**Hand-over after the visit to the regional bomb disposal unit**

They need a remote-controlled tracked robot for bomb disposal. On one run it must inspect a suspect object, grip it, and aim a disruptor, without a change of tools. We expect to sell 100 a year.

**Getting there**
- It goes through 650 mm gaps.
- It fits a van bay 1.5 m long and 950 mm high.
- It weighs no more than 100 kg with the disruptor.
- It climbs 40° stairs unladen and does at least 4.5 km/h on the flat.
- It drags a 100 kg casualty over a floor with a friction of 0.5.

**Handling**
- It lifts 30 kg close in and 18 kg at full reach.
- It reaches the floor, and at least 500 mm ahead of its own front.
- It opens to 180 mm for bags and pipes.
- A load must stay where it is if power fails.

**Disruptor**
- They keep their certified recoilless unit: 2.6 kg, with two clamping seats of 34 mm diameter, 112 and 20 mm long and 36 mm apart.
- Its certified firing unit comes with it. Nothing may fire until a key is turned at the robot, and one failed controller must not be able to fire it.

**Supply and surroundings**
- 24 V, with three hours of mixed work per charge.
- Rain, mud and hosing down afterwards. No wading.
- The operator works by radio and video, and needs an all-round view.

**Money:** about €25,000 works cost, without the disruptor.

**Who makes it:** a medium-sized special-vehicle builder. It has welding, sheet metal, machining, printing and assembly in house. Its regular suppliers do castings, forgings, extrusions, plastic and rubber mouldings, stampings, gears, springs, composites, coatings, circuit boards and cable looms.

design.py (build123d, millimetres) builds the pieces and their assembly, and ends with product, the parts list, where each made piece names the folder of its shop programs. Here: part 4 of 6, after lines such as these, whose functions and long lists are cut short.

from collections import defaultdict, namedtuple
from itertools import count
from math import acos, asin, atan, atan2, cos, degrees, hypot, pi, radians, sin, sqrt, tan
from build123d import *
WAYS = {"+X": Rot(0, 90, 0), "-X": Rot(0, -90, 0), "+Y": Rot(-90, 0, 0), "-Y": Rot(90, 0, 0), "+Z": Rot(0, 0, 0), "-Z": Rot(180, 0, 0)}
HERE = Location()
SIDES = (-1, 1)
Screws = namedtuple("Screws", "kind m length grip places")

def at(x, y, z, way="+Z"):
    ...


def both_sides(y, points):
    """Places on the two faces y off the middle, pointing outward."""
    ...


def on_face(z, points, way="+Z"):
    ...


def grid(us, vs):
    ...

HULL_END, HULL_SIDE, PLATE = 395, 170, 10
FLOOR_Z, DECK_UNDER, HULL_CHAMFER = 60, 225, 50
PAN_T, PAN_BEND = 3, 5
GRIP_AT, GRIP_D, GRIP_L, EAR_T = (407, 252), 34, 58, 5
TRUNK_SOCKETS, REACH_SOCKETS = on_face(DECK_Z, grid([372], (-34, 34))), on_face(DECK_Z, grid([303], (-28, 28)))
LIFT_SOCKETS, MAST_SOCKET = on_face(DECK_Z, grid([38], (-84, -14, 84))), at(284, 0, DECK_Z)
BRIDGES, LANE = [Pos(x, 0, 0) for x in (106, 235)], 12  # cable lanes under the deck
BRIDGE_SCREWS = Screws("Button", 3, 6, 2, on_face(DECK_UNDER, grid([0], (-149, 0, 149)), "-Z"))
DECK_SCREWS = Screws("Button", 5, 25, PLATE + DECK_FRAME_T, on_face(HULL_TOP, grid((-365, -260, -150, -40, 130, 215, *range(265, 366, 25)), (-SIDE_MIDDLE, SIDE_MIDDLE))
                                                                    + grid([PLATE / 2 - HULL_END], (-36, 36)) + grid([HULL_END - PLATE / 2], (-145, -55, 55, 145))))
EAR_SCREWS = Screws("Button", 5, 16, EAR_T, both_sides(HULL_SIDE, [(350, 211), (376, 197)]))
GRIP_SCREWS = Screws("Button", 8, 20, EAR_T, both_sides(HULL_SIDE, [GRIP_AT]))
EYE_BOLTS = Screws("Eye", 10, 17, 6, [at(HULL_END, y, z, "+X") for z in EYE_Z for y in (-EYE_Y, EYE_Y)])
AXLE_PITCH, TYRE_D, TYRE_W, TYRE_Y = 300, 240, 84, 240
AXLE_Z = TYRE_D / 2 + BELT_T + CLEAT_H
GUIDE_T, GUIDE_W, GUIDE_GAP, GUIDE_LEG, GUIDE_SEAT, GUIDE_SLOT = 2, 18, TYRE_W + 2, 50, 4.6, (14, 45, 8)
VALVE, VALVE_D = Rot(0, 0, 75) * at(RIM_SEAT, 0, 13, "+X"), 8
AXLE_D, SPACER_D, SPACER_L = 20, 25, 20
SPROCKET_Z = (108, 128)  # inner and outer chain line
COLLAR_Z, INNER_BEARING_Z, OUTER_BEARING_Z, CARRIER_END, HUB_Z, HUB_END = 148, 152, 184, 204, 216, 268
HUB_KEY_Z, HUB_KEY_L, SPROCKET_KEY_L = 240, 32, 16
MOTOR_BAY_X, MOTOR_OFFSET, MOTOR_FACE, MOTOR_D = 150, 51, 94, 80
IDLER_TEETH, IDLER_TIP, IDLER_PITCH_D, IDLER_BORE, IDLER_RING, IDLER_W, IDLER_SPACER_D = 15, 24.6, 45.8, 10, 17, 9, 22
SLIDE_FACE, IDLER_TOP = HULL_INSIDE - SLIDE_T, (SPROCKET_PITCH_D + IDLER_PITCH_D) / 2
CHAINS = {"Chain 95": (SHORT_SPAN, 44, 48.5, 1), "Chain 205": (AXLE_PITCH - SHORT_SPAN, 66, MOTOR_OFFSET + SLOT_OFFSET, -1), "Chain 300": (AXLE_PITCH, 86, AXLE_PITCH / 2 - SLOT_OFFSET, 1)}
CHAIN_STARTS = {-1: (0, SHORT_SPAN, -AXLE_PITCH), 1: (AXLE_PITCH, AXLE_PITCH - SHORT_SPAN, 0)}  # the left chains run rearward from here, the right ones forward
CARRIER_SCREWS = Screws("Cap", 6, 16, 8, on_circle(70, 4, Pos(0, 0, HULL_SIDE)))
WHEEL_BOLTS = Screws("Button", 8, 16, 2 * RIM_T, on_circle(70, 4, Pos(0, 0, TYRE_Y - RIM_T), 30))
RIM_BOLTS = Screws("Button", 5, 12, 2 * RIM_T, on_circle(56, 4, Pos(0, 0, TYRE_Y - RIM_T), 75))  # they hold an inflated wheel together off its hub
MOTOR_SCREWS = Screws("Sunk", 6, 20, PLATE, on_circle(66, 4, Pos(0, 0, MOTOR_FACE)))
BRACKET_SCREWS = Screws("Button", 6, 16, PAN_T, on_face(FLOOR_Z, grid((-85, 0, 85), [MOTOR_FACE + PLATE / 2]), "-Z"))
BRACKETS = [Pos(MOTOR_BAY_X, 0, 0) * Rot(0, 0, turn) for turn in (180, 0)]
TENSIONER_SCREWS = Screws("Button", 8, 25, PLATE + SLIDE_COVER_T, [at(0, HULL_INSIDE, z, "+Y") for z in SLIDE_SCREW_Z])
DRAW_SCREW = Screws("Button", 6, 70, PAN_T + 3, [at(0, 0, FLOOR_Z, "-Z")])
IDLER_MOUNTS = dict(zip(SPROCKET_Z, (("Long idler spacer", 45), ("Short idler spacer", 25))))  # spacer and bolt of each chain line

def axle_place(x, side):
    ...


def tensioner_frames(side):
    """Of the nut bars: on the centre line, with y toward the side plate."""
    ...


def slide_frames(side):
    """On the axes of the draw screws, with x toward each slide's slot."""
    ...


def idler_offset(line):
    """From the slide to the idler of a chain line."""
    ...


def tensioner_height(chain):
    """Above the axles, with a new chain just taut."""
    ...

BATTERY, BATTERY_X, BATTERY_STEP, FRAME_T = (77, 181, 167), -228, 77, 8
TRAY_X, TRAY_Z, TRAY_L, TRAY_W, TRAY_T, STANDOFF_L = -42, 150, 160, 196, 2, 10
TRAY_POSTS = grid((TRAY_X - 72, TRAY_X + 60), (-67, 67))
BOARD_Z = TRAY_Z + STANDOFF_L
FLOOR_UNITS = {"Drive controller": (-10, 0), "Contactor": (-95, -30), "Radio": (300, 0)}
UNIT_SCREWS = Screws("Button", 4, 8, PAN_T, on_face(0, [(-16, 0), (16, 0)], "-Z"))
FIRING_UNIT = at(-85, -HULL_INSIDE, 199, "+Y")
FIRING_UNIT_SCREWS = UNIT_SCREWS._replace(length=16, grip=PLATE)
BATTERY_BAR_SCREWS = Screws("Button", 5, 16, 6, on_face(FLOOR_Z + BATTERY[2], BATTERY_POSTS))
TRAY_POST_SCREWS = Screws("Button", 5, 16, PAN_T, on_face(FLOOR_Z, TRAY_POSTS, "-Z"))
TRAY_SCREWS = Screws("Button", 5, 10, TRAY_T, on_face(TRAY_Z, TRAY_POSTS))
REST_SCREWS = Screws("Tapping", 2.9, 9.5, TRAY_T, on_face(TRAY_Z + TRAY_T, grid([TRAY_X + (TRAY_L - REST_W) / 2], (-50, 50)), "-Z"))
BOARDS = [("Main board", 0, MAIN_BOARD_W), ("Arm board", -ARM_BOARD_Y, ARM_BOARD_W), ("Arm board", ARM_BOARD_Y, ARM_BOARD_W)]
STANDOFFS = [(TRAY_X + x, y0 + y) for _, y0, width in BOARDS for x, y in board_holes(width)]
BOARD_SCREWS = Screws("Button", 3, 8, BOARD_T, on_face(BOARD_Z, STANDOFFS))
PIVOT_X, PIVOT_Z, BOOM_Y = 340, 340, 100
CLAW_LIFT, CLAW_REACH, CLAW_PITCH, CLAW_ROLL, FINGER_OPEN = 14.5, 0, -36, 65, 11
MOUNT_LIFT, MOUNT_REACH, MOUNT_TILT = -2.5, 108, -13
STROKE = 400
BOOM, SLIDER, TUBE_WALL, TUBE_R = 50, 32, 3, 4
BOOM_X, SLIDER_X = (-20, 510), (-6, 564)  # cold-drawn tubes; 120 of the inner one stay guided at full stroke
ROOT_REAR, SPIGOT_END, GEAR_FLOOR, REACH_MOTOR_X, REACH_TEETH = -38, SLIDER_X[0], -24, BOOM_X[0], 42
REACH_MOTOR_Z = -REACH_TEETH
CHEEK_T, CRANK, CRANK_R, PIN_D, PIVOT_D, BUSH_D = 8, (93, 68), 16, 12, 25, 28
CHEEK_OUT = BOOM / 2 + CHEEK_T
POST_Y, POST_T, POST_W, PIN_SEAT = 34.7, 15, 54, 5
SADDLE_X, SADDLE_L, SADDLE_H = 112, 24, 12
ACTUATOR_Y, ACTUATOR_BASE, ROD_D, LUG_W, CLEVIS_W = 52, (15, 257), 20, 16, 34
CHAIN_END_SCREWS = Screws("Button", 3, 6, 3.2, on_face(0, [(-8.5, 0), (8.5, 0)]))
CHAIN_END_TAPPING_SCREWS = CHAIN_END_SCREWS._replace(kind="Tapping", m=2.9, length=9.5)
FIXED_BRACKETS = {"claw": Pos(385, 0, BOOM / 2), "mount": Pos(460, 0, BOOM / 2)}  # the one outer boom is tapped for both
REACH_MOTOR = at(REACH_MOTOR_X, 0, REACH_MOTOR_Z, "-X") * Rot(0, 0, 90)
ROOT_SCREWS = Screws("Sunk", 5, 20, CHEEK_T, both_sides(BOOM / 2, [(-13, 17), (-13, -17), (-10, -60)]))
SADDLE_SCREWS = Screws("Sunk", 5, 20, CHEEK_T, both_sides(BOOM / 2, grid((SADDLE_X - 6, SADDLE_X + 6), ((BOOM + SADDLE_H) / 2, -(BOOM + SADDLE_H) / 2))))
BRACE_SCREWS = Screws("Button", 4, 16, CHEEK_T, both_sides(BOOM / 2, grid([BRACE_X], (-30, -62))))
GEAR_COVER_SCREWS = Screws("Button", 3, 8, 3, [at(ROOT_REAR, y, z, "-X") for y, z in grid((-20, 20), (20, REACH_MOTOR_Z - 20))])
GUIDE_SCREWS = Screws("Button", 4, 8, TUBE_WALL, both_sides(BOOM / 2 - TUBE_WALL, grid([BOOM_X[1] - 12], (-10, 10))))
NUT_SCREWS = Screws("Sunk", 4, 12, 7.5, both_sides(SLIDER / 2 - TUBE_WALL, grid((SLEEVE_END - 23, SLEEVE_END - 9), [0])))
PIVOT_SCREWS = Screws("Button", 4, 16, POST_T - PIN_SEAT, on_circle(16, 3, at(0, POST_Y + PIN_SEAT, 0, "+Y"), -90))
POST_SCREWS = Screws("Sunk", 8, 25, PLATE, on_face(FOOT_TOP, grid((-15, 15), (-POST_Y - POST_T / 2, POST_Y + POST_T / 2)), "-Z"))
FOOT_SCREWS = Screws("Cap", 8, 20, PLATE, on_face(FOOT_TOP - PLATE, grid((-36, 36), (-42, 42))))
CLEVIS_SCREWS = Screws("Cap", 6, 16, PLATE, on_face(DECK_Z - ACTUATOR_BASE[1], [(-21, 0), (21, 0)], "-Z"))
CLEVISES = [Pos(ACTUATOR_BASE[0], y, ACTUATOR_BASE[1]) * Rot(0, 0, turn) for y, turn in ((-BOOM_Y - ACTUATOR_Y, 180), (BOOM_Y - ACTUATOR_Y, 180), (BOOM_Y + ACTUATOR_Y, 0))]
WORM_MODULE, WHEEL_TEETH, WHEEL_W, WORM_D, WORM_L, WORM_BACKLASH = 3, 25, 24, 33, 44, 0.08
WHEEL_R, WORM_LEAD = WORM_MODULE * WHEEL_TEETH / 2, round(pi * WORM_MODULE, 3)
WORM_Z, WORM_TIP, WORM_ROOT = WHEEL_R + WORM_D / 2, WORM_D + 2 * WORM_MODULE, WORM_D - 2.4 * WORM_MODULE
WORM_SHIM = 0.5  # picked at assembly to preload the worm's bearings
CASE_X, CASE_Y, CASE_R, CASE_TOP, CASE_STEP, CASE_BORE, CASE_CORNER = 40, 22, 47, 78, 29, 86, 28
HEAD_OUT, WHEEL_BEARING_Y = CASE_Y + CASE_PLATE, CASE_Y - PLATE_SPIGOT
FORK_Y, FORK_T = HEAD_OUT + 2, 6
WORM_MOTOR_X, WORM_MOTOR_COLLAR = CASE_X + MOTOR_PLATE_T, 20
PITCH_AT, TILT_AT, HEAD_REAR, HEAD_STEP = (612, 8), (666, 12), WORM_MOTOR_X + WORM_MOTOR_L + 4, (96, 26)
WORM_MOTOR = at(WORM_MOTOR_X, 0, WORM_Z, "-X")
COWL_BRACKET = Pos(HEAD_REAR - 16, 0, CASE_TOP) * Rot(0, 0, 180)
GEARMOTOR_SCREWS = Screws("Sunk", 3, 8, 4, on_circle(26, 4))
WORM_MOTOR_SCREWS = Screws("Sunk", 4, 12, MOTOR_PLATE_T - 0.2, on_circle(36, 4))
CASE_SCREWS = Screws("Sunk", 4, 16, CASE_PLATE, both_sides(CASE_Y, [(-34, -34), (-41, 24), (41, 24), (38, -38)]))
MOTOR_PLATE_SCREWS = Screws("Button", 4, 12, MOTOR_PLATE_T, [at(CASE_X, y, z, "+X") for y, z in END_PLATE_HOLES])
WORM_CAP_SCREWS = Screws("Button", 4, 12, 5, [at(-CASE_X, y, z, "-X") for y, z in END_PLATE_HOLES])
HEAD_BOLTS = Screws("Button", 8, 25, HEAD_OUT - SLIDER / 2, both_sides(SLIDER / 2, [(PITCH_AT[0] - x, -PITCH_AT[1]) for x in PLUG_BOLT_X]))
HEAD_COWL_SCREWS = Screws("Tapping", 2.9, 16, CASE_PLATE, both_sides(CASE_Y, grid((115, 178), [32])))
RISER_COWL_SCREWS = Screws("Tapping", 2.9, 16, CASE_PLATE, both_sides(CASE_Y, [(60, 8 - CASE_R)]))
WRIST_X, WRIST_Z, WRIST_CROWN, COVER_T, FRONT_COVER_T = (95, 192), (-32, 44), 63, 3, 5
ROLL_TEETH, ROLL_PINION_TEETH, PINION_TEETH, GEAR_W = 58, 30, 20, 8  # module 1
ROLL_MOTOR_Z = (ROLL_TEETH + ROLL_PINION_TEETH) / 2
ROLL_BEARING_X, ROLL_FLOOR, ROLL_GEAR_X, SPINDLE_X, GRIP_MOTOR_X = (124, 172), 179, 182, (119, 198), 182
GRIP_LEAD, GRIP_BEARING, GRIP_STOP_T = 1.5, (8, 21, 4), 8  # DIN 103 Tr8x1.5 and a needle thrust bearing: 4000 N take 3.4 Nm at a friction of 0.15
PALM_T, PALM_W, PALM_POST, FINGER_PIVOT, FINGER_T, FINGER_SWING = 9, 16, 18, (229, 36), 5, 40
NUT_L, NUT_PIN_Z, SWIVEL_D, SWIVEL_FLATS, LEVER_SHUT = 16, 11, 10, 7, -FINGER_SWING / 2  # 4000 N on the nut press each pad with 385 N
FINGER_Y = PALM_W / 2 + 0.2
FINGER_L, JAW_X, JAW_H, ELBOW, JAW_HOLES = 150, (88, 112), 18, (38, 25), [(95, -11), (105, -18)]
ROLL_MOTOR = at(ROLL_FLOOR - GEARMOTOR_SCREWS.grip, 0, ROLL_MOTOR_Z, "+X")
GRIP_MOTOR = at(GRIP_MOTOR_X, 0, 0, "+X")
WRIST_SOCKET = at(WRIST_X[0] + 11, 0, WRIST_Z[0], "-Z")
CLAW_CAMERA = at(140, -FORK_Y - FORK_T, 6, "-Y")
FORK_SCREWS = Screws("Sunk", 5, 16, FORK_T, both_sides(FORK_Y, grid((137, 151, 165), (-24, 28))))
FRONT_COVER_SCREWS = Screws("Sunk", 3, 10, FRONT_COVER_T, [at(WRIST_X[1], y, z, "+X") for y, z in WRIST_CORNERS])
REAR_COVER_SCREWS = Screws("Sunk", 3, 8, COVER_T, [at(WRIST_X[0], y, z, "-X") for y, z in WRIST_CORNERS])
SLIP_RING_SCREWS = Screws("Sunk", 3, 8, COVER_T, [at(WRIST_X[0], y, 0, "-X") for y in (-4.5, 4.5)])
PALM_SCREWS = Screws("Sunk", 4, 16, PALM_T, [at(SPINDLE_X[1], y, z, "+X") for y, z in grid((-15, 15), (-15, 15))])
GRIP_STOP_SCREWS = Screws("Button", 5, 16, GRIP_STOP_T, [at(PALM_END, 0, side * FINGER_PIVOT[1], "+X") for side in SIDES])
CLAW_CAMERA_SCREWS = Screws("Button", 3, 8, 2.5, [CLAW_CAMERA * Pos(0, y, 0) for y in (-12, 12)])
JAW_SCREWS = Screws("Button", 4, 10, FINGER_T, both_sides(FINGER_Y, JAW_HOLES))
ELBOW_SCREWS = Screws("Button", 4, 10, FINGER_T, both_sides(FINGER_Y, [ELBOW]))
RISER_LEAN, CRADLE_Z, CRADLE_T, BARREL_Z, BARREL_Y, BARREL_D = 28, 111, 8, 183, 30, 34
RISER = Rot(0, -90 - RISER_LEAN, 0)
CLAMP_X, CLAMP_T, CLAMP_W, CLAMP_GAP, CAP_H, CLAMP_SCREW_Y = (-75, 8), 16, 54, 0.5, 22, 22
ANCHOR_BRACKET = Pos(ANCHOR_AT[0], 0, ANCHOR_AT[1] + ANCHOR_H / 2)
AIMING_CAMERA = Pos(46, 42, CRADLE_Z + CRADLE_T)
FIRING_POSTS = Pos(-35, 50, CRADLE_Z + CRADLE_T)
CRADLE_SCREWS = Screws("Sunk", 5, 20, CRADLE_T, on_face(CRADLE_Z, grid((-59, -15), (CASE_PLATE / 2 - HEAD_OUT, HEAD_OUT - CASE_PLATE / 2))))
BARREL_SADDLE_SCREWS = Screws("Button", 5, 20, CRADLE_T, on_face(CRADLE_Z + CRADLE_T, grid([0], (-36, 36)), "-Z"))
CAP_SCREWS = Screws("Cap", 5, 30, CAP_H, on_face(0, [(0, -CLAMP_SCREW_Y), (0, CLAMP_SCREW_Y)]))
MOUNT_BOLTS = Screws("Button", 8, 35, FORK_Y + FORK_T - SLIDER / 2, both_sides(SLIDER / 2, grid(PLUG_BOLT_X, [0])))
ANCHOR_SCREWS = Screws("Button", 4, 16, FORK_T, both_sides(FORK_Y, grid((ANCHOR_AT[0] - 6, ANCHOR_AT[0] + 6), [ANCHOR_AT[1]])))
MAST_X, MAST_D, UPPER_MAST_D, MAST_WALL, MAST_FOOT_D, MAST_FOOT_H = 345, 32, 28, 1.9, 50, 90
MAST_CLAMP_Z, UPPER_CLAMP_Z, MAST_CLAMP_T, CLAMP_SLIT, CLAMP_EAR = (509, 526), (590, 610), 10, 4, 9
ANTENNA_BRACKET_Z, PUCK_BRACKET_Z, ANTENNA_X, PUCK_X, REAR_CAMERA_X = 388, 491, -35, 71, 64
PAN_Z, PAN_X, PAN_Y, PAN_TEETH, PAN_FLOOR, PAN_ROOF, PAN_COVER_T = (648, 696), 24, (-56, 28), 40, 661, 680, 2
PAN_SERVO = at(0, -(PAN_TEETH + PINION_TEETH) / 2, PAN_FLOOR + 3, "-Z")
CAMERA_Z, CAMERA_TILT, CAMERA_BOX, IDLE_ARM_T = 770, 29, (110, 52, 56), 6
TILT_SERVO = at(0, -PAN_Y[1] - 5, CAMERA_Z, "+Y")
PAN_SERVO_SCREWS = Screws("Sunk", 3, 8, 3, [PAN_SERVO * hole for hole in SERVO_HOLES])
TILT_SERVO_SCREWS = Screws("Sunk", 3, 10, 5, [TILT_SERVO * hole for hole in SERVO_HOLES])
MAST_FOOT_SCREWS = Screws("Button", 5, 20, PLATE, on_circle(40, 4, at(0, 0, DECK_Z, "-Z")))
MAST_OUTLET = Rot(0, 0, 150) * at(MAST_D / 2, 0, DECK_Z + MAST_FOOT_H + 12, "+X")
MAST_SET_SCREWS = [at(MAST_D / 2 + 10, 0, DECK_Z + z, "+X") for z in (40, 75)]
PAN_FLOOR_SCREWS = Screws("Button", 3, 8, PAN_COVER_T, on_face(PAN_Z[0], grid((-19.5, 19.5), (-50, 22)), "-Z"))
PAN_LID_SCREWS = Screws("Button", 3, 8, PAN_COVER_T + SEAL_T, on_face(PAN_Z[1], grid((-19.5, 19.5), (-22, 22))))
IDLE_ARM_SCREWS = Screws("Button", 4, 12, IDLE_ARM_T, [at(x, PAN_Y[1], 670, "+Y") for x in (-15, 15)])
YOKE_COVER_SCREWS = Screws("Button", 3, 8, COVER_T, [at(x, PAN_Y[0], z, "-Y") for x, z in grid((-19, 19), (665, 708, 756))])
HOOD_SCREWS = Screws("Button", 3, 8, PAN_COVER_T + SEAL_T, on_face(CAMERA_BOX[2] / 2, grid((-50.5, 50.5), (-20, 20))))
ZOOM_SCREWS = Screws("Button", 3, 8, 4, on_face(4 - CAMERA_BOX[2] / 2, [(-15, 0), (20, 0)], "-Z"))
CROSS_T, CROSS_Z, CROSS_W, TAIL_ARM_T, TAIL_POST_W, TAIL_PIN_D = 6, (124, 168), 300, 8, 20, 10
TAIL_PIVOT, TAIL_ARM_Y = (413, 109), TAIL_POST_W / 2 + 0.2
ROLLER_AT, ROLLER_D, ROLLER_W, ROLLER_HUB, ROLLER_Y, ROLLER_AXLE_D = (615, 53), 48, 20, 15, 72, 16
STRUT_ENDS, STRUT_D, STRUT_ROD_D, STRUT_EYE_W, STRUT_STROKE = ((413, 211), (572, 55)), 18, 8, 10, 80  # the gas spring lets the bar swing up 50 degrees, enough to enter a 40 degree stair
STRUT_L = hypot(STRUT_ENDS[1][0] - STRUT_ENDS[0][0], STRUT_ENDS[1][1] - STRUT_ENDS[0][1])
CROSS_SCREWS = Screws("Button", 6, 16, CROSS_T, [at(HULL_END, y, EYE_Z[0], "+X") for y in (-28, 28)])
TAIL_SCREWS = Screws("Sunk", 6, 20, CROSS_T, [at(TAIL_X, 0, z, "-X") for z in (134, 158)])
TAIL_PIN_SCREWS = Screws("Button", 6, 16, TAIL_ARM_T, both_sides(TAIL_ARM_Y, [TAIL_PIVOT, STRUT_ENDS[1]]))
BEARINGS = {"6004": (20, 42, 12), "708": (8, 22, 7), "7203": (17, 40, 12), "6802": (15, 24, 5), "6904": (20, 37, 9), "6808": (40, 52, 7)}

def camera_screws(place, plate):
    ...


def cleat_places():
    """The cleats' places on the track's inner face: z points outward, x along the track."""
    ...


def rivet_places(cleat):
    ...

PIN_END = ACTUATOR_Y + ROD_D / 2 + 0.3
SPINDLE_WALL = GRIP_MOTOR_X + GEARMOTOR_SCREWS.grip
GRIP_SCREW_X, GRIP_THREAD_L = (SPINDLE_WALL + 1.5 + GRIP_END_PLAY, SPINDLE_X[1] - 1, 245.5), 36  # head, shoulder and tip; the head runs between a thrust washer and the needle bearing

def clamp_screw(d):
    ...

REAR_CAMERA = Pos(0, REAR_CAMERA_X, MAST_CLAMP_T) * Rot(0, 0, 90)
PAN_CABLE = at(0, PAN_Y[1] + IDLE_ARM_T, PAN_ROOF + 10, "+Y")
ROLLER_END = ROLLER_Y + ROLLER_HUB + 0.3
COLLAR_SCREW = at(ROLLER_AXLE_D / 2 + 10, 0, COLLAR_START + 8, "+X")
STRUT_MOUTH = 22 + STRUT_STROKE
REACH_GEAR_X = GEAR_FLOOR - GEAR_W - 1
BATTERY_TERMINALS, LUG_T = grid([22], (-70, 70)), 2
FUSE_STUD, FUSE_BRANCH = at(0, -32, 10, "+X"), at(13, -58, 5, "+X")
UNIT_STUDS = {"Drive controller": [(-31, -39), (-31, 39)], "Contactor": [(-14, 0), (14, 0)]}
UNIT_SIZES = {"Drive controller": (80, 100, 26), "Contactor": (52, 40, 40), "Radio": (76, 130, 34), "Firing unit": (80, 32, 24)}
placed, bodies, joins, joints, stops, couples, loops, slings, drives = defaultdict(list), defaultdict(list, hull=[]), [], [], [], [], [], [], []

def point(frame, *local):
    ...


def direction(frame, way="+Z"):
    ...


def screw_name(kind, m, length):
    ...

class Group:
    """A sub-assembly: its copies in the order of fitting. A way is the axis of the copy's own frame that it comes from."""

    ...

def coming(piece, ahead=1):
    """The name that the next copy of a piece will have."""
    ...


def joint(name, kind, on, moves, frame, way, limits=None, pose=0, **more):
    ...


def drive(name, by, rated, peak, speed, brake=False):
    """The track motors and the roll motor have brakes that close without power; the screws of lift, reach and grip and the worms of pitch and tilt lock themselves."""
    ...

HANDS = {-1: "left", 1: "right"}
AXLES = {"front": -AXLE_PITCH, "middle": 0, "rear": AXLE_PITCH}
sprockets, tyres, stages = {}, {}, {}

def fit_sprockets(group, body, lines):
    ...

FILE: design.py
def fit_axles(robot):
    for side, (which, x) in grid(SIDES, AXLES.items()):
        wheel, frame = f"{HANDS[side]} {which} wheel", axle_place(x, side)
        unit = Group(wheel + " carrier", frame)
        carrier, axle = unit.put("Bearing carrier"), coming("Axle")
        unit.bearing("6004", Pos(0, 0, INNER_BEARING_Z), "-Z", axle, carrier, wheel, "hull")
        unit.put("Axle", way="-Z", travel=130, body=wheel)
        unit.put("Axle spacer", Pos(0, 0, OUTER_BEARING_Z - SPACER_L), travel=110, body=wheel)
        unit.bearing("6004", Pos(0, 0, OUTER_BEARING_Z), "+Z", axle, carrier, wheel, "hull", 90)
        joins.append([unit.put("Lip seal", Pos(0, 0, CARRIER_END - 7), travel=80), carrier, "press"])
        unit.put("Axle spacer", Pos(0, 0, HUB_Z - SPACER_L), travel=80, body=wheel)
        robot.fit(unit, travel=80)
        robot.frame = frame
        robot.screw(CARRIER_SCREWS)
        fit_sprockets(robot, wheel, SPROCKET_Z if which == "middle" else SPROCKET_Z[1:])
        robot.end_screw(8, at(0, 0, SPROCKET_Z[0], "-Z"), wheel)
        robot.frame = HERE
        joint(wheel, "hinge", "hull", wheel, Pos(x, side * TYRE_Y, AXLE_Z), "-Y")


def fit_tensioner(robot, idler, side, line, height, frame, foot):
    """The draw screw turns in the floor pan; its lock nut keeps the sealing washer squeezed, whose friction keeps the setting."""
    robot.put("Sealing washer", foot * at(0, 0, FLOOR_Z - PAN_T, "-Z"), travel=10)
    robot.screw(DRAW_SCREW, foot)
    robot.put("Lock nut M6", foot * Pos(0, 0, FLOOR_Z), travel=70)
    (spacer, bolt), offset = IDLER_MOUNTS[line], idler_offset(line)
    seat = at(foot.position.X, side * SLIDE_FACE, AXLE_Z + height, "-Y" if side > 0 else "+Y")
    unit = Group(idler + " unit")
    unit.put("Tensioner slide", foot * Pos(0, 0, AXLE_Z + height))
    unit.put("Nut bar", frame, "-Y")
    unit.put(spacer, seat)
    unit.put("Idler bearing", seat * Pos(0, 0, offset))
    sprocket = unit.also("Idler sprocket", seat * Pos(0, 0, offset), idler)
    unit.screw(Screws("Button", IDLER_BORE, bolt, offset + IDLER_W, [seat]))
    robot.fit(unit, travel=160)
    joins.append([robot.put("Tensioner cover", frame, "+Y"), f"{HANDS[side].title()} side plate-1", "glue"])  # bedded in sealant
    robot.screw(TENSIONER_SCREWS, frame)
    joint(idler, "hinge", "hull", idler, Pos((seat * Pos(0, 0, offset + IDLER_W / 2)).position), "-Y")
    return sprocket


def fit_drive(robot):
    inner, outer = SPROCKET_Z
    module = Group("drive module")
    for side, bracket in zip(SIDES, BRACKETS):
        name, frame = f"{HANDS[side]} drive", axle_place(MOTOR_BAY_X + side * MOTOR_OFFSET, side)
        unit = Group(name + " motor", frame)
        motor = [unit.put("Drive motor"), unit.also("Drive motor shaft", body=name)]
        unit.put("Motor bracket", frame.inverse() * bracket, "+Y", 220)
        unit.screw(MOTOR_SCREWS)
        for z in SPROCKET_Z:
            unit.put("Key 6x16", Pos(0, 0, z + SPACER_L / 2), "+X", 20, name)
            sprockets[name, z] = unit.put("Sprocket", Pos(0, 0, z), body=name)
        unit.end_screw(8, Pos(0, 0, COLLAR_Z), name)
        module.fit(unit, travel=260)
        joint(name, "hinge", "hull", name, Pos(frame.position.X, side * MOTOR_FACE, AXLE_Z), "-Y")
        drive(name, motor, 45, 90, 690, brake=True)
    robot.fit(module, travel=200)
    robot.screw(BRACKET_SCREWS, *BRACKETS)
    for side, hand in HANDS.items():
        motor = MOTOR_BAY_X + side * MOTOR_OFFSET
        shafts = {motor: f"{hand} drive", **{x: f"{hand} {which} wheel" for which, x in AXLES.items()}}
        for (name, (span, *_)), start, *frames in zip(CHAINS.items(), CHAIN_STARTS[side], tensioner_frames(side), slide_frames(side)):
            driver, wheel = (shafts[x] for x in sorted((start, start - side * span), key=lambda x: abs(x - motor)))
            z = inner if "middle" in wheel else outer
            chain = robot.put(name, axle_place(start, side) * Rot(0, 0, 90 + 90 * side) * Pos(0, 0, z), None, in_place="wound")
            couples.append({"follows": wheel, "drive": driver, "between": [sprockets[wheel, z], sprockets[driver, z]], "belt": chain})
            idler = wheel.replace("wheel", "idler")
            sprocket = fit_tensioner(robot, idler, side, z, tensioner_height(name), *frames)
            couples.append({"follows": idler, "drive": driver, "between": [sprocket, sprockets[driver, z]], "belt": chain, "crossed": True})


BATTERIES = [Pos(BATTERY_X, 0, FLOOR_Z) * Rot(0, 0, turn) * Pos(BATTERY_STEP / 2, 0, 0) for turn in (180, 0)]
BATTERY_LUGS = [[battery * Pos(x, y, BATTERY[2] + 2) for x, y in BATTERY_TERMINALS] for battery in BATTERIES]
FUSE_HOLDER = BATTERY_LUGS[1][1]


def fit_electrics(robot):
    for name, (x, y) in FLOOR_UNITS.items():
        robot.put(name, Pos(x, y, FLOOR_Z), travel=200)
        robot.screw(UNIT_SCREWS, Pos(x, y, FLOOR_Z))
    robot.put("Firing unit", FIRING_UNIT)
    robot.screw(FIRING_UNIT_SCREWS, FIRING_UNIT)
    for place in BATTERIES:
        robot.put("Battery", place, travel=200)
    robot.put("Battery bar")
    robot.screw(BATTERY_BAR_SCREWS)
    robot.put("Fuse holder", FUSE_HOLDER)
    robot.each("Tray post", on_face(FLOOR_Z, TRAY_POSTS), travel=200)
    robot.screw(TRAY_POST_SCREWS)
    for plate, place in [("Floor pan-1", FLOOR_TIE), ("Front plate-1", NOSE_TIE), *grid(["Motor bracket-1"], BRACKET_TIES[-1]), *grid(["Motor bracket-2"], BRACKET_TIES[1])]:
        robot.tie_mount(place, plate)
    stages["floor filled"] = robot.last()
    live = [place * Pos(0, 0, LUG_T) for place in (*BATTERY_LUGS[0], *BATTERY_LUGS[1], FUSE_HOLDER * Pos(FUSE_STUD.position))]
    nuts = robot.each("Nut M5", live + [Pos(*FLOOR_UNITS[unit], FLOOR_Z + UNIT_SIZES[unit][2] + LUG_T) * Pos(*spot) for unit, spots in UNIT_STUDS.items() for spot in spots])
    joins.extend([cap, nut, "press"] for cap, nut in zip(robot.each("Terminal cap", live), nuts))
    tray = Group("tray")
    sheet = tray.put("Board tray")
    joins.extend([standoff, sheet, "press"] for standoff in tray.each("Standoff", on_face(TRAY_Z, STANDOFFS), "-Z", 20))
    tray.put("Board rest")
    tray.screw(REST_SCREWS)
    robot.fit(tray)
    robot.screw(TRAY_SCREWS)
    for name, y, _ in BOARDS:
        robot.put(name, Pos(TRAY_X, y, BOARD_Z))
        robot.round_about([-3, 0, 0], [0, 0, 100])
    robot.screw(BOARD_SCREWS)
    stages["boards in"] = robot.last()


def fit_deck(robot):
    deck = Group("deck")
    plate = deck.put("Deck")
    joins.append([deck.put("Deck gasket", way="-Z"), plate, "glue"])  # dabs of silicone keep each cord in its groove
    for piece, place in zip(("Mount trunk socket", "Claw trunk socket"), TRUNK_SOCKETS):
        deck.put(piece, place)
    deck.each("Reach socket", REACH_SOCKETS)
    deck.each("Lift socket", LIFT_SOCKETS)
    deck.put("Mast socket", MAST_SOCKET)
    deck.each("Actuator clevis", CLEVISES)
    deck.screw(CLEVIS_SCREWS, *CLEVISES)
    deck.put("Mast foot", Pos(MAST_X, 0, 0))
    deck.screw(MAST_FOOT_SCREWS, Pos(MAST_X, 0, 0))
    deck.each("Cable bridge", BRIDGES, "-Z")
    deck.screw(BRIDGE_SCREWS, *BRIDGES)
    fit_arm(deck, "claw", CLAW_BOOM, CLAW_LIFT, (0, 90), CLAW_REACH, fit_claw_head)
    fit_arm(deck, "mount", MOUNT_BOOM, MOUNT_LIFT, (MOUNT_LIFT, 70), MOUNT_REACH, fit_mount_head)
    deck.tie_mount(FEED_TIE, coming("Pivot post", -1))
    fit_mast(deck)
    stages["deck built"] = deck.last()
    frame = robot.put("Deck frame")
    joins.extend([frame, f"{wall} plate-1", "glue"] for wall in ("Left side", "Right side", "Front", "Rear"))  # bedded in flange sealant
    robot.fit(deck)
    robot.screw(DECK_SCREWS)
    fit_actuators(robot, "claw", CLAW_BOOM, CLEVISES[1:])
    fit_actuators(robot, "mount", MOUNT_BOOM, CLEVISES[:1])
    stages["deck on"] = robot.last()
    robot.put("Grip ear", way="+Y")
    robot.put("Grip ear", Pos(0, -2 * HULL_SIDE - EAR_T, 0), "-Y")
    robot.screw(EAR_SCREWS)
    robot.each("Lifting grip", GRIP_SCREWS.places, "+X")
    robot.screw(GRIP_SCREWS)


def fit_wheels(robot):
    """The flat tyres are folded into the track, take their rims and hubs, and go onto the axles together."""
    middle = Pos(0, 0, TYRE_Y)
    for side, hand in HANDS.items():
        track = Group(hand + " track", Pos(0, side * TYRE_Y, AXLE_Z))
        carcass = track.put("Track carcass")
        belt = track.put("Track", way=None, in_place="poured")
        joins.append([belt, carcass, "overmould"])
        for cleat in cleat_places()[::2]:
            guide = track.put("Track guide", cleat * Pos(0, 0, GUIDE_SEAT), "-Z", 8)
            joins.append([guide, belt, "glue"])  # cold-vulcanised into its seat
            joins.extend([rivet, guide, "stake"] for rivet in track.each("Rivet", rivet_places(cleat), travel=25))  # their tails are upset over the guide
        for which, x in AXLES.items():
            track.body, track.frame = f"{hand} {which} wheel", axle_place(x, side)
            tyres[track.body] = track.put("Tyre", middle, None, in_place="opened")  # folded in while flat; pumped up, it would grow to 246, and so tensions the track
            track.put("Rim half", middle * Rot(0, 0, 60) * WAYS["-Z"])
            rim = track.put("Rim half", middle)
            joins.append([track.put("Tyre valve", middle * VALVE), rim, "press"])  # it is part of the tube, and is pushed through from inside
            track.round_about([-5 * v for v in direction(track.frame * VALVE)], [0, side * 40, 0])
            track.screw(RIM_BOLTS)
            track.each("Nut M5", [place * WAYS["-Z"] for place in RIM_BOLTS.places])
            track.put("Hub", way="-Z", travel=90)
            track.screw(WHEEL_BOLTS)
            robot.put("Key 6x32", track.frame * Pos(0, 0, HUB_KEY_Z), "+X", 20, track.body)
        robot.fit(track, travel=120)
        for which, x in AXLES.items():
            robot.end_screw(8, axle_place(x, side) * Pos(0, 0, HUB_END), f"{hand} {which} wheel")
        couples.append({"follows": f"{hand} front wheel", "drive": f"{hand} rear wheel", "between": [tyres[f"{hand} front wheel"], tyres[f"{hand} rear wheel"]], "belt": belt})


def boom_frame(side, lift):
    return Pos(PIVOT_X, side * BOOM_Y, PIVOT_Z) * Rot(0, 0, 180) * Rot(0, -lift, 0)


CLAW_BOOM, MOUNT_BOOM = boom_frame(1, CLAW_LIFT), boom_frame(-1, MOUNT_LIFT)
CLAW_SLIDE, MOUNT_SLIDE = CLAW_BOOM * Pos(CLAW_REACH, 0, 0), MOUNT_BOOM * Pos(MOUNT_REACH, 0, 0)
HEAD = CLAW_SLIDE * Pos(PITCH_AT[0], 0, PITCH_AT[1]) * Rot(0, 0, 180)
WRIST = CLAW_SLIDE * Pos(PITCH_AT[0], 0, PITCH_AT[1]) * Rot(0, -CLAW_PITCH, 0)
CLAW = WRIST * Rot(CLAW_ROLL, 0, 0)
MOUNT = MOUNT_SLIDE * Pos(TILT_AT[0], 0, TILT_AT[1]) * Rot(0, -MOUNT_TILT, 0)
MAST = Pos(MAST_X, 0, 0)
CAMERA = MAST * Pos(0, 0, CAMERA_Z) * Rot(0, 0, 180) * Rot(0, CAMERA_TILT, 0)
# Tie mounts; the cable runs along x.
FLOOR_TIE = Pos(MOTOR_BAY_X, 0, FLOOR_Z)
HEAD_TIE = HEAD * at(88, HEAD_OUT, 16, "+Y") * Rot(0, 0, 90)
BRACKET_TIES = {side: on_face(AXLE_Z + MOTOR_D / 2 + 8, [(MOTOR_BAY_X + x, side * (MOTOR_FACE + PLATE / 2)) for x in (-44, 44)]) for side in SIDES}
NOSE_TIE = at(PLATE - HULL_END, 0, 168, "+X") * Rot(0, 0, 90)
EAR_TIE = MOUNT_SLIDE * at(512, FORK_Y + FORK_T, 37, "+Y") * Rot(0, 0, 45)
FORK_TIE = MOUNT_SLIDE * at(595, FORK_Y + FORK_T, -5, "+Y") * Rot(0, 0, 48)
FEED_TIE = at(PIVOT_X, POST_Y + POST_T - BOOM_Y, 275, "+Y")
RISER_TIE = MOUNT * RISER * at(72, HEAD_OUT, -20, "+Y") * Rot(0, 0, -90)


def boom_ties(arm, frame):
    inboard, top, saddle = 1 if frame.position.Y > 0 else -1, BOOM / 2, BOOM / 2 + SADDLE_H
    wall, front = "-Y" if inboard > 0 else "+Y", FIXED_BRACKETS[arm].position.X - 10
    spots = {"upper": (SADDLE_X, 16, saddle, "+Z"), "saddle": (SADDLE_X, -16, saddle, "+Z"), "lower": (SADDLE_X, 8, -saddle, "-Z"), "middle": ((SADDLE_X + front) / 2, -17, top, "+Z"),
             "front": (front, -top, 8, wall)}
    return {name: frame * at(x, inboard * y, z, face) for name, (x, y, z, face) in spots.items()}


def build_boom(arm, frame, reach):
    boom, slide, screw, rotor = (f"{arm} {part}" for part in ("boom", "slide", "lead screw", "reach motor"))
    out, axis = Pos(reach, 0, 0), WAYS["+X"]
    unit = Group(boom + " unit", frame, boom)
    block, spindle = unit.put("Root block"), coming("Lead screw")
    unit.bearing("708", at(GEAR_FLOOR, 0, 0, "+X"), "-Z", spindle, block, screw, boom)
    unit.put("Bearing spacer", at(GEAR_FLOOR + BEARINGS["708"][2], 0, 0, "+X"), body=screw)
    unit.bearing("708", at(SPIGOT_END, 0, 0, "-X"), "-Z", spindle, block, screw, boom)
    unit.put("Lead screw", axis, travel=80, body=screw)
    nut = unit.also("Lead nut", out, slide)
    mesh = Rot(0, 0, 180 / REACH_TEETH)
    motor = [unit.put("Reach gearmotor", REACH_MOTOR, "-Z", 42), unit.also("Reach gearmotor shaft", at(REACH_MOTOR_X, 0, REACH_MOTOR_Z, "+X") * mesh * WAYS["-Z"], rotor)]
    unit.screw(GEARMOTOR_SCREWS, REACH_MOTOR)
    wheel = unit.put("Reach gear", at(REACH_GEAR_X, 0, 0, "+X"), "-Z", body=screw)
    unit.put("Gear nut", at(REACH_GEAR_X, 0, 0, "-X"), body=screw)
    pinion = unit.put("Reach gear", at(REACH_GEAR_X - 0.5, 0, REACH_MOTOR_Z, "+X") * mesh, "-Z", body=rotor)
    joins.append([pinion, motor[1], "glue"])  # a hexagon drives each pinion, and retaining compound keeps it on
    unit.put("Gear cover", way="-X")
    unit.screw(GEAR_COVER_SCREWS)
    unit.put("Inner boom", out, "+X", 560, slide)
    unit.put("Slide sleeve", out, "+X", 600, slide)
    unit.screw(NUT_SCREWS, out, body=slide)
    tube = unit.put("Outer boom", way="+X", travel=700)
    unit.put("Boom guide", way="+X", travel=220)
    unit.screw(GUIDE_SCREWS)
    cheeks = [unit.put("Right cheek", way="-Y"), unit.put("Left cheek", way="+Y")]
    unit.screw(ROOT_SCREWS)
    joins.extend([bush, plate, "press"] for bush, plate in zip(unit.each("Pivot bush", both_sides(CHEEK_OUT, [(0, 0)])), cheeks))
    upper, lower = unit.each("Boom saddle", [HERE, Rot(180, 0, 0)], travel=80)
    unit.screw(SADDLE_SCREWS)
    unit.put("Cheek brace", way="-Z")
    unit.screw(BRACE_SCREWS)
    for place, on in zip(boom_ties(arm, frame).values(), (upper, upper, lower, tube, tube)):
        unit.tie_mount(place, on)
    unit.put("Carrier bracket", FIXED_BRACKETS[arm])
    unit.screw(CHAIN_END_SCREWS, FIXED_BRACKETS[arm])
    unit.put("Boom plug", out, "+X", body=slide)
    joint(f"{arm} reach", "slide", boom, slide, frame * Pos(BOOM_X[1], 0, 0), "+X", (0, STROKE), reach)
    joint(screw, "hinge", boom, screw, frame, "+X")
    joint(rotor, "hinge", boom, rotor, frame * Pos(REACH_MOTOR_X, 0, REACH_MOTOR_Z), "+X")
    couples.append({"follows": screw, "drive": f"{arm} reach", "ratio": -360 / 3, "between": [spindle, nut], "unit": True})
    couples.append({"follows": rotor, "drive": screw, "ratio": -1, "between": [pinion, wheel]})
    drive(f"{arm} reach", motor, 1000, 1400, 15)
    return unit


def build_worm_drive(name, frame, case_body, wheel_body, wheel_angle, ratio):
    """The case with wheel, worm and motor, packed with grease; the wheel stands turned by wheel_angle about y."""
    rotor, seat = name + " worm", CASE_X - BEARINGS["7203"][2]
    worm_axis = at(0, 0, WORM_Z, "+X") * Rot(0, 0, -WHEEL_TEETH * wheel_angle)
    shaft_axis = Rot(0, wheel_angle, 0) * WAYS["+Y"]
    unit = Group(name + " drive", frame, case_body)
    case = unit.put("Worm case")
    output = Group(name + " wheel", frame * shaft_axis, wheel_body)
    shaft = output.put("Wheel shaft")
    wheel = output.put("Worm wheel")
    joins.append([wheel, shaft, "glue"])  # retaining compound takes the play out of the shaft's three hexagons
    output.each("Wheel spacer", [at(0, 0, WHEEL_W / 2), at(0, 0, -WHEEL_W / 2, "-Z")])
    unit.fit(output, travel=70)
    worm = unit.put("Worm", worm_axis, travel=90, body=rotor, lead=WORM_LEAD, at=point(frame * worm_axis))
    for place in (at(WORM_SHIM - seat, 0, WORM_Z, "-X"), at(seat, 0, WORM_Z, "+X")):
        unit.bearing("7203", place, "+Z", worm, case, rotor, case_body)
    unit.put("Worm shim", at(WORM_SHIM - CASE_X, 0, WORM_Z, "-X"))
    unit.put("Worm cap", way="-X")
    unit.screw(WORM_CAP_SCREWS)
    power = Group(name + " motor", frame, case_body)
    power.put("Motor plate")
    motor = [power.put("Worm gearmotor", WORM_MOTOR, "-Z"), power.also("Worm gearmotor shaft", worm_axis * at(0, 0, WORM_MOTOR_X, "-Z"), rotor)]
    power.screw(WORM_MOTOR_SCREWS, WORM_MOTOR)
    unit.fit(power, "+X", 40)
    unit.screw(MOTOR_PLATE_SCREWS)
    joint(rotor, "hinge", case_body, rotor, frame * worm_axis, "+Z")
    couples.append({"follows": rotor, "drive": name, "ratio": ratio, "between": [worm, wheel]})
    drive(name, motor, 120, 170, 8)  # 15 Nm x 25 at an efficiency of 0.33
    return unit, shaft


def close_worm_drive(unit, shaft, wheel_body, plates):
    for name, way, place in zip(plates, ("-Y", "+Y"), both_sides(WHEEL_BEARING_Y, [(0, 0)])):
        unit.bearing("6904", place, "+Z", shaft, coming(name), wheel_body, unit.body)
        unit.put(name, way=way)
    unit.screw(CASE_SCREWS)
    unit.each("Thrust washer", both_sides(FORK_Y - 1.5, [(0, 0)]), body=wheel_body)


def lever_x(angle):
    """Where the grip nut stands when each finger is open by this angle."""
    return FINGER_PIVOT[0] + (FINGER_PIVOT[1] - NUT_PIN_Z) * tan(radians(angle + LEVER_SHUT))


def build_wrist():
    axis = WAYS["+X"]
    wrist = Group("wrist unit", WRIST, "wrist")
    housing = wrist.put("Wrist housing")
    mesh = Rot(0, 0, 180 / ROLL_PINION_TEETH - CLAW_ROLL * ROLL_TEETH / ROLL_PINION_TEETH)
    roll_motor = [wrist.put("Roll gearmotor", ROLL_MOTOR, "-Z", 100), wrist.also("Roll gearmotor shaft", ROLL_MOTOR * mesh, "roll motor")]
    wrist.screw(GEARMOTOR_SCREWS, ROLL_MOTOR)
    pinion = wrist.put("Roll pinion", at(ROLL_GEAR_X, 0, ROLL_MOTOR_Z, "+X") * mesh, body="roll motor")
    for x, way in zip(ROLL_BEARING_X, ("-Z", "+Z")):
        wrist.bearing("6808", at(x, 0, 0, "+X"), way, "Roll spindle-1", housing, "claw", "wrist")
    core = Group("roll spindle unit", CLAW, "claw")
    spindle = core.put("Roll spindle", axis)
    grip_motor = [core.put("Grip gearmotor", GRIP_MOTOR, "-Z", 90), core.also("Grip gearmotor shaft", GRIP_MOTOR, "grip screw")]
    core.screw(GEARMOTOR_SCREWS, GRIP_MOTOR)
    stages["spindle on the bench"] = core.put("Slip ring rotor", way="-X")
    joins.extend([[core.last(), grip_motor[0], "glue"], [pinion, roll_motor[1], "glue"]])
    core.also("Slip ring", Rot(-CLAW_ROLL, 0, 0), "wrist")
    wrist.fit(core, "+X", 110)
    joins.append([wrist.put("Circlip 40", at(ROLL_BEARING_X[0], 0, 0, "-X"), travel=40, body="claw"), spindle, "snap"])
    stages["wrist open"] = wrist.put("Wrist socket", WRIST_SOCKET)
    rear = wrist.put("Wrist rear cover", way="-X")
    wrist.screw(REAR_COVER_SCREWS)
    wrist.screw(SLIP_RING_SCREWS)
    front = wrist.put("Wrist front cover", way="+X")
    wrist.screw(FRONT_COVER_SCREWS)
    joins.extend([cover, housing, "glue"] for cover in (rear, front))  # bedded in sealant
    joins.append([wrist.put("Wrist seal", at(WRIST_X[1] + 0.5, 0, 0, "+X")), front, "press"])
    wrist.frame, wrist.body = CLAW, "claw"
    wrist.put("Opening thrust washer", at(SPINDLE_WALL, 0, 0, "+X"))
    screw = wrist.put("Grip screw", axis, body="grip screw")
    wrist.put("Grip thrust bearing", at(GRIP_SCREW_X[1], 0, 0, "+X"))
    wrist.put("Palm", way="+X")
    wrist.screw(PALM_SCREWS)
    nut_place, pin_start = Pos(lever_x(FINGER_OPEN), 0, 0), -13
    nut = wrist.put("Grip nut", nut_place, "+X", body="grip nut")
    bar = wrist.put("Grip stop", way="+X")
    wrist.screw(GRIP_STOP_SCREWS)
    for name, turn in (("upper finger", 0), ("lower finger", 180)):
        half = Rot(turn, 0, 0)
        finger = half * Pos(FINGER_PIVOT[0], 0, FINGER_PIVOT[1]) * Rot(0, -FINGER_OPEN, 0)
        swivel = half * nut_place * Pos(0, 0, NUT_PIN_Z) * Rot(0, -FINGER_OPEN - LEVER_SHUT, 0)
        wrist.put("Swivel pin", swivel * WAYS["+Y"], body=name + " swivel")
        pin = wrist.put("Dowel 6x26", finger * at(0, pin_start, 0, "+Y"), body=name)
        joins.append([pin, wrist.put("Finger plate", finger, "+Y", body=name), "press"])
        wrist.put("Finger spacer", finger * at(ELBOW[0], FINGER_Y, ELBOW[1], "-Y"), body=name)
        jaw = wrist.put("Jaw", finger, "-Y", body=name)
        joins.append([wrist.put("Jaw pad", finger, "-Z", 10, name), jaw, "glue"])
        joins.append([pin, wrist.put("Finger plate", finger * Pos(0, -2 * FINGER_Y - FINGER_T, 0), "-Y", body=name), "press"])
        wrist.screw(JAW_SCREWS, finger, body=name)
        wrist.screw(ELBOW_SCREWS, finger, body=name)
        joint(name, "hinge", "claw", name, CLAW * finger, "-Y")
        joint(name + " swivel", "slide", name, name + " swivel", CLAW * swivel, "+Z")
        loops.append({"between": [name + " swivel", "grip nut"], "at": point(CLAW * swivel), "axis": direction(CLAW, "+Y")})
    wrist.frame = WRIST
    joint("claw roll", "hinge", "wrist", "claw", WRIST * Pos(ROLL_FLOOR, 0, 0), "+X")
    joint("roll motor", "hinge", "wrist", "roll motor", WRIST * ROLL_MOTOR, "+Z")
    joint("grip", "slide", "claw", "grip nut", CLAW * nut_place, "+X", (lever_x(0), lever_x(FINGER_SWING)), lever_x(FINGER_OPEN))
    stops.append({"joint": "grip", "at": joints[-1]["range"][1], "between": [nut, bar]})
    joint("grip screw", "hinge", "claw", "grip screw", CLAW * GRIP_MOTOR, "+Z")
    couples.append({"follows": "roll motor", "drive": "claw roll", "ratio": -ROLL_TEETH / ROLL_PINION_TEETH, "between": [pinion, spindle]})
    couples.append({"follows": "grip screw", "drive": "grip", "ratio": -360 / GRIP_LEAD, "between": [screw, nut]})
    drive("claw roll", roll_motor, 10.5, 14, 60, brake=True)
    drive("grip", grip_motor, 4000, 5000, 3)  # 6 seconds from wide open to shut
    return wrist

def fit_claw_head(boom):
    head, shaft = build_worm_drive("claw pitch", HEAD, "claw slide", "wrist", CLAW_PITCH, -WHEEL_TEETH)
    head.put("Head cowl", way="+X", travel=160)
    close_worm_drive(head, shaft, "wrist", ("Left head plate", "Right head plate"))
    head.screw(HEAD_COWL_SCREWS)
    head.frame = WRIST
    joins.extend([head.put(fork, way=way, body="wrist"), shaft, "glue"] for fork, way in (("Wrist fork", "+Y"), ("Camera fork", "-Y")))
    for place in both_sides(FORK_Y + FORK_T, [(0, 0)]):
        head.end_screw(6, place, "wrist")
    joint("claw pitch", "hinge", "claw slide", "wrist", HEAD, "+Y", (-90, 90), CLAW_PITCH)
    head.fit(build_wrist(), "+X")
    head.screw(FORK_SCREWS, body="wrist")
    head.put("Claw camera", CLAW_CAMERA, body="wrist")
    head.screw(CLAW_CAMERA_SCREWS, body="wrist")
    head.frame = HEAD
    head.put("Carrier bracket", COWL_BRACKET)
    head.screw(CHAIN_END_TAPPING_SCREWS, COWL_BRACKET)
    head.tie_mount(HEAD_TIE, "Right head plate-1")
    boom.fit(head, "-X")
    boom.screw(HEAD_BOLTS, boom.frame.inverse() * HEAD, body="claw slide")


def fit_mount_head(boom):
    out = Pos(MOUNT_REACH, 0, 0)
    head, shaft = build_worm_drive("mount tilt", MOUNT * RISER, "mount", "mount slide", 90 + RISER_LEAN + MOUNT_TILT, -WHEEL_TEETH)
    head.put("Riser cowl", way="+X", travel=160)
    close_worm_drive(head, shaft, "mount slide", ("Right riser plate", "Left riser plate"))
    head.screw(RISER_COWL_SCREWS)
    head.frame = MOUNT
    cradle = Group("cradle unit", MOUNT, "mount")
    cradle.put("Cradle")
    cradle.each("Barrel saddle", [Pos(x, 0, 0) for x in CLAMP_X])
    cradle.screw(BARREL_SADDLE_SCREWS, *(Pos(x, 0, 0) for x in CLAMP_X))
    cradle.put("Camera", AIMING_CAMERA)
    cradle.screw(camera_screws(AIMING_CAMERA, CRADLE_T))
    cradle.put("Firing posts", FIRING_POSTS)
    head.fit(cradle)
    head.screw(CRADLE_SCREWS)
    head.put("Disruptor", Pos(0, -BARREL_Y, BARREL_Z))
    for x, side in grid(CLAMP_X, SIDES):
        place = Pos(x, side * BARREL_Y, BARREL_Z - side * CLAMP_GAP)
        head.put("Barrel cap", place)
        knob = side > 0 and x == CLAMP_X[0]
        head.screw(CAP_SCREWS._replace(places=CAP_SCREWS.places[knob:]), place)
        if knob:
            head.put("Clamp knob", place * CAP_SCREWS.places[0] * Pos(0, 0, CAP_H))
    head.frame, head.body = MOUNT_SLIDE, "mount slide"
    joins.extend([head.put("Mount fork", Pos(0, y, 0), way), shaft, "glue"] for y, way in ((0, "+Y"), (-2 * FORK_Y - FORK_T, "-Y")))
    for place in both_sides(FORK_Y + FORK_T, [TILT_AT]):
        head.end_screw(6, place)
    head.put("Carrier anchor", way="-X")
    head.screw(ANCHOR_SCREWS)
    head.put("Carrier bracket", ANCHOR_BRACKET)
    head.screw(CHAIN_END_SCREWS._replace(length=8), ANCHOR_BRACKET)
    for place in (EAR_TIE, FORK_TIE):
        head.tie_mount(place, "Mount fork-1")
    head.tie_mount(RISER_TIE, "Left riser plate-1", "mount")
    boom.fit(head, "+X", 200)
    boom.each("Fork packer", [out, out * Pos(0, -FORK_Y - SLIDER / 2, 0)], "-Z", body="mount slide")
    boom.screw(MOUNT_BOLTS, out, body="mount slide")
    joint("mount tilt", "hinge", "mount slide", "mount", MOUNT, "-Y", (-110, 10), MOUNT_TILT)


def actuator_pose(boom):
    """The frame of a lift actuator on the centre line, and its length between pins."""
    x, _, z = point(boom, CRANK[0], 0, CRANK[1])
    run, rise = x - ACTUATOR_BASE[0], z - ACTUATOR_BASE[1]
    return Pos(ACTUATOR_BASE[0], 0, ACTUATOR_BASE[1]) * Rot(0, -degrees(atan2(rise, run)), 0), hypot(run, rise)


def fit_arm(robot, arm, frame, lift, limits, reach, fit_head):
    joint(f"{arm} lift", "hinge", "hull", f"{arm} boom", frame, "-Y", limits, lift)
    unit = build_boom(arm, frame, reach)
    fit_head(unit)
    chain = unit.put(f"{arm.title()} energy chain", way=None, in_place="opened")
    slings.append([chain, f"{arm} boom", f"{arm} slide"])
    unit.frame, unit.body = Pos(frame.position), "hull"
    for turn in (HERE, Rot(0, 0, 180)):
        unit.put("Pivot pin", turn * at(0, POST_Y + PIN_SEAT, 0, "+Y"))
        unit.put("Pivot post", turn, "+Y")
        unit.screw(PIVOT_SCREWS, turn)
    unit.put("Pivot foot", way="-Z")
    unit.screw(POST_SCREWS)
    robot.fit(unit, travel=300)
    robot.screw(FOOT_SCREWS, unit.frame)


def fit_actuators(robot, arm, frame, clevises):
    """They follow the deck's screws, some of which they cover."""
    boom, case, rod = (f"{arm} {part}" for part in ("boom", "actuator", "actuator rod"))
    crank, twin = frame * Pos(CRANK[0], 0, CRANK[1]), len(clevises) == 2
    pose, length = actuator_pose(frame)
    for clevis in clevises:
        place = Pos(0, clevis.position.Y, 0) * pose
        parts = [robot.put("Actuator", place, None, body=case, path=[[0, 0, 300]]), robot.also("Actuator rod", place * Pos(length, 0, 0), rod)]
        robot.also("Actuator tube", place, case)
        robot.put("Shoulder screw", clevis * at(0, CLEVIS_W / 2, 0, "+Y"), travel=40)
    robot.each("Crank spacer", [crank * seat for seat in both_sides(CHEEK_OUT, [(0, 0)])[-len(clevises):]], "-X", body=boom)
    ends = [crank * at(0, -PIN_END if twin else -CHEEK_OUT, 0, "-Y"), crank * at(0, PIN_END, 0, "+Y")]
    robot.put("Long crank pin" if twin else "Short crank pin", ends[not twin] * WAYS["-Z"], "-Z", 130, boom)
    for end in ends:
        robot.end_screw(6, end, boom)
    joint(case, "hinge", "hull", case, place, "+Y")
    joint(rod, "slide", case, rod, place * Pos(length, 0, 0), "+X")
    loops.append({"between": [rod, boom], "at": point(place, length, 0, 0), "axis": [0, 1, 0]})
    drive(f"{arm} lift", parts, 250 * len(clevises), 330 * len(clevises), 5)


def build_camera():
    camera = Group("camera unit", CAMERA, "camera")
    housing = camera.put("Camera housing")
    joins.append([camera.put("Window", at(CAMERA_BOX[0] / 2 - 3, 0, -3, "+X")), housing, "glue"])
    camera.put("Zoom camera")
    camera.screw(ZOOM_SCREWS)
    camera.put("Hood gasket")
    camera.put("Camera hood")
    camera.screw(HOOD_SCREWS)
    return camera


def build_camera_head():
    mesh, width = Rot(0, 0, 180 / PINION_TEETH), BEARINGS["6802"][2]
    head = Group("camera head", MAST, "yoke")
    housing, spindle = head.put("Pan housing"), coming("Pan spindle")
    pan = [head.put("Servo", PAN_SERVO, "-Z"), head.also("Servo shaft", PAN_SERVO * mesh, "pan motor")]
    head.screw(PAN_SERVO_SCREWS)
    pinion = head.put("Pinion", PAN_SERVO * mesh * Pos(0, 0, 6), body="pan motor")
    head.bearing("6802", Pos(0, 0, PAN_FLOOR), "-Z", spindle, housing, "hull", "yoke")
    core = Group("pan spindle unit", MAST)
    core.put("Pan spindle")
    wheel = core.put("Pan gear", Pos(0, 0, PAN_Z[0] + 2))
    head.fit(core, "-Z")  # pressed against a tube that comes down the housing's bore onto the lower bearing's inner ring
    head.bearing("6802", Pos(0, 0, PAN_ROOF - width), "+Z", spindle, housing, "hull", "yoke")  # pressed on both rings at once, with spindle and housing backed from below
    joins.extend([[wheel, spindle, "press"], [pinion, pan[1], "glue"], [head.put("Circlip 15", Pos(0, 0, PAN_ROOF), body="hull"), spindle, "snap"]])
    stages["pan housing open"] = head.last()
    head.put("Pan floor", way="-Z", travel=80)
    head.screw(PAN_FLOOR_SCREWS)
    head.put("Pan gasket")
    head.put("Pan lid")
    head.screw(PAN_LID_SCREWS)
    arm = Group("tilt arm unit", MAST, "yoke")
    arm.put("Tilt arm")
    tilt = [arm.put("Servo", TILT_SERVO, "-Z"), arm.also("Servo shaft", TILT_SERVO * Rot(0, 0, -CAMERA_TILT), "camera")]
    arm.screw(TILT_SERVO_SCREWS)
    head.fit(arm)
    head.put("Yoke cover", way="-Y")
    head.screw(YOKE_COVER_SCREWS)
    head.fit(build_camera(), "-Y", 80)
    head.put("Idle arm", way="+Y")
    head.screw(IDLE_ARM_SCREWS)
    joins.append([head.put("Grommet", PAN_CABLE), "Idle arm-1", "glue"])
    joins.append([head.put("Camera trunnion", at(0, 0, CAMERA_Z, "+Y"), body="camera"), "Camera housing-1", "press"])
    joint("camera pan", "hinge", "hull", "yoke", MAST * Pos(0, 0, PAN_FLOOR), "+Z", (-180, 180))
    joint("pan motor", "hinge", "yoke", "pan motor", MAST * PAN_SERVO, "-Z")
    joint("camera tilt", "hinge", "yoke", "camera", CAMERA, "-Y", (-90, 90), -CAMERA_TILT)
    couples.append({"follows": "pan motor", "drive": "camera pan", "ratio": PAN_TEETH / PINION_TEETH, "between": [pinion, wheel]})
    drive("camera pan", pan, 3, 4.5, 45)
    drive("camera tilt", tilt, 1.6, 2.4, 30)
    return head


ANTENNA_BRACKET, PUCK_BRACKET = (Pos(0, 0, z) * Rot(0, 0, -90) for z in (ANTENNA_BRACKET_Z, PUCK_BRACKET_Z))


def fit_mast(robot):
    mast = Group("mast", MAST)

    def clamp_on(piece, place, d, tube):
        joins.append([mast.put(piece, place, travel=200), tube, "clamp"])
        mast.screw(clamp_screw(d), place)

    lower = mast.put("Lower mast")
    joins.append([mast.put("Grommet", MAST_OUTLET), lower, "glue"])
    clamp_on("Antenna bracket", ANTENNA_BRACKET, MAST_D, lower)
    mast.put("Camera", ANTENNA_BRACKET * REAR_CAMERA)
    mast.screw(camera_screws(ANTENNA_BRACKET * REAR_CAMERA, MAST_CLAMP_T))
    clamp_on("Puck bracket", PUCK_BRACKET, MAST_D, lower)
    mast.put("Puck antenna", Pos(PUCK_X, 0, PUCK_BRACKET_Z + MAST_CLAMP_T))
    upper = mast.put("Upper mast", travel=120)
    for z in MAST_CLAMP_Z:
        clamp_on("Lower mast clamp", Pos(0, 0, z), MAST_D, lower)
    for z in UPPER_CLAMP_Z:
        clamp_on("Upper mast clamp", Pos(0, 0, z), UPPER_MAST_D, upper)
    mast.put("Antenna", Pos(ANTENNA_X, 0, ANTENNA_BRACKET_Z + MAST_CLAMP_T))
    mast.fit(build_camera_head())
    joins.extend([[lower, upper, "clamp"], [upper, "Pan spindle-1", "clamp"]])
    robot.fit(mast, travel=400)
    robot.each(screw_name("Set", 6, 10), [MAST * place for place in MAST_SET_SCREWS], travel=15)


def tail_angle(strut):
    """At the bar's hinge, between the two eyes of a gas spring of this length."""
    a, b = (hypot(x - TAIL_PIVOT[0], z - TAIL_PIVOT[1]) for x, z in STRUT_ENDS)
    return degrees(acos((a * a + b * b - strut * strut) / (2 * a * b)))


def fit_tail(robot):
    tail = Group("anti-tip bar")
    axle, hinge, top, foot = (Pos(x, 0, z) for x, z in (ROLLER_AT, TAIL_PIVOT, *STRUT_ENDS))
    strut = top * Rot(0, degrees(atan2(foot.position.X - top.position.X, foot.position.Z - top.position.Z)), 0)
    tail.put("Cross plate")
    upright = tail.put("Tail post", way="+X")
    tail.screw(TAIL_SCREWS)
    spring = [tail.put("Tail strut", strut, body="tail strut"), tail.also("Tail strut rod", strut, "tail strut rod")]
    joins.append([tail.put("Dowel 10x20", top * at(0, -TAIL_POST_W / 2, 0, "+Y")), upright, "press"])
    tail.body = "tail"
    tail.each("Tail pin", [place * at(0, -TAIL_ARM_Y, 0, "+Y") for place in (hinge, foot)])
    tail.put("Tail arm", way="+Y")
    tail.put("Tail arm", Pos(0, -2 * TAIL_ARM_Y - TAIL_ARM_T, 0), "-Y")
    tail.screw(TAIL_PIN_SCREWS)
    tail.put("Roller axle", axle * WAYS["+Y"], travel=130)
    joint("tail", "hinge", "hull", "tail", hinge, "-Y", (0, tail_angle(STRUT_L) - tail_angle(STRUT_L - STRUT_STROKE)), holds_by=spring)
    joint("tail strut rod", "hinge", "hull", "tail strut rod", top, "-Y")
    joint("tail strut", "slide", "tail strut rod", "tail strut", strut * Pos(0, 0, STRUT_MOUTH), "+Z")
    loops.append({"between": ["tail strut", "tail"], "at": point(foot), "axis": [0, 1, 0]})
    for side, hand in HANDS.items():
        place, body = axle * WAYS["+Y" if side > 0 else "-Y"], hand + " roller"
        tail.put("Roller collar", place, travel=90)
        tail.put(screw_name("Set", 6, 10), place * COLLAR_SCREW)
        tail.put("Roller", place * Pos(0, 0, ROLLER_Y), body=body)
        tail.end_screw(8, place * Pos(0, 0, ROLLER_END))
        joint(body, "hinge", "tail", body, place * Pos(0, 0, ROLLER_Y), "+Z")
    robot.fit(tail, "+X")
    robot.screw(CROSS_SCREWS)
    robot.each("Clamp washer M10", EYE_BOLTS.places[2:])
    robot.each("Eye bolt", [place * Pos(0, 0, CROSS_T if k < 2 else 4) for k, place in enumerate(EYE_BOLTS.places)])
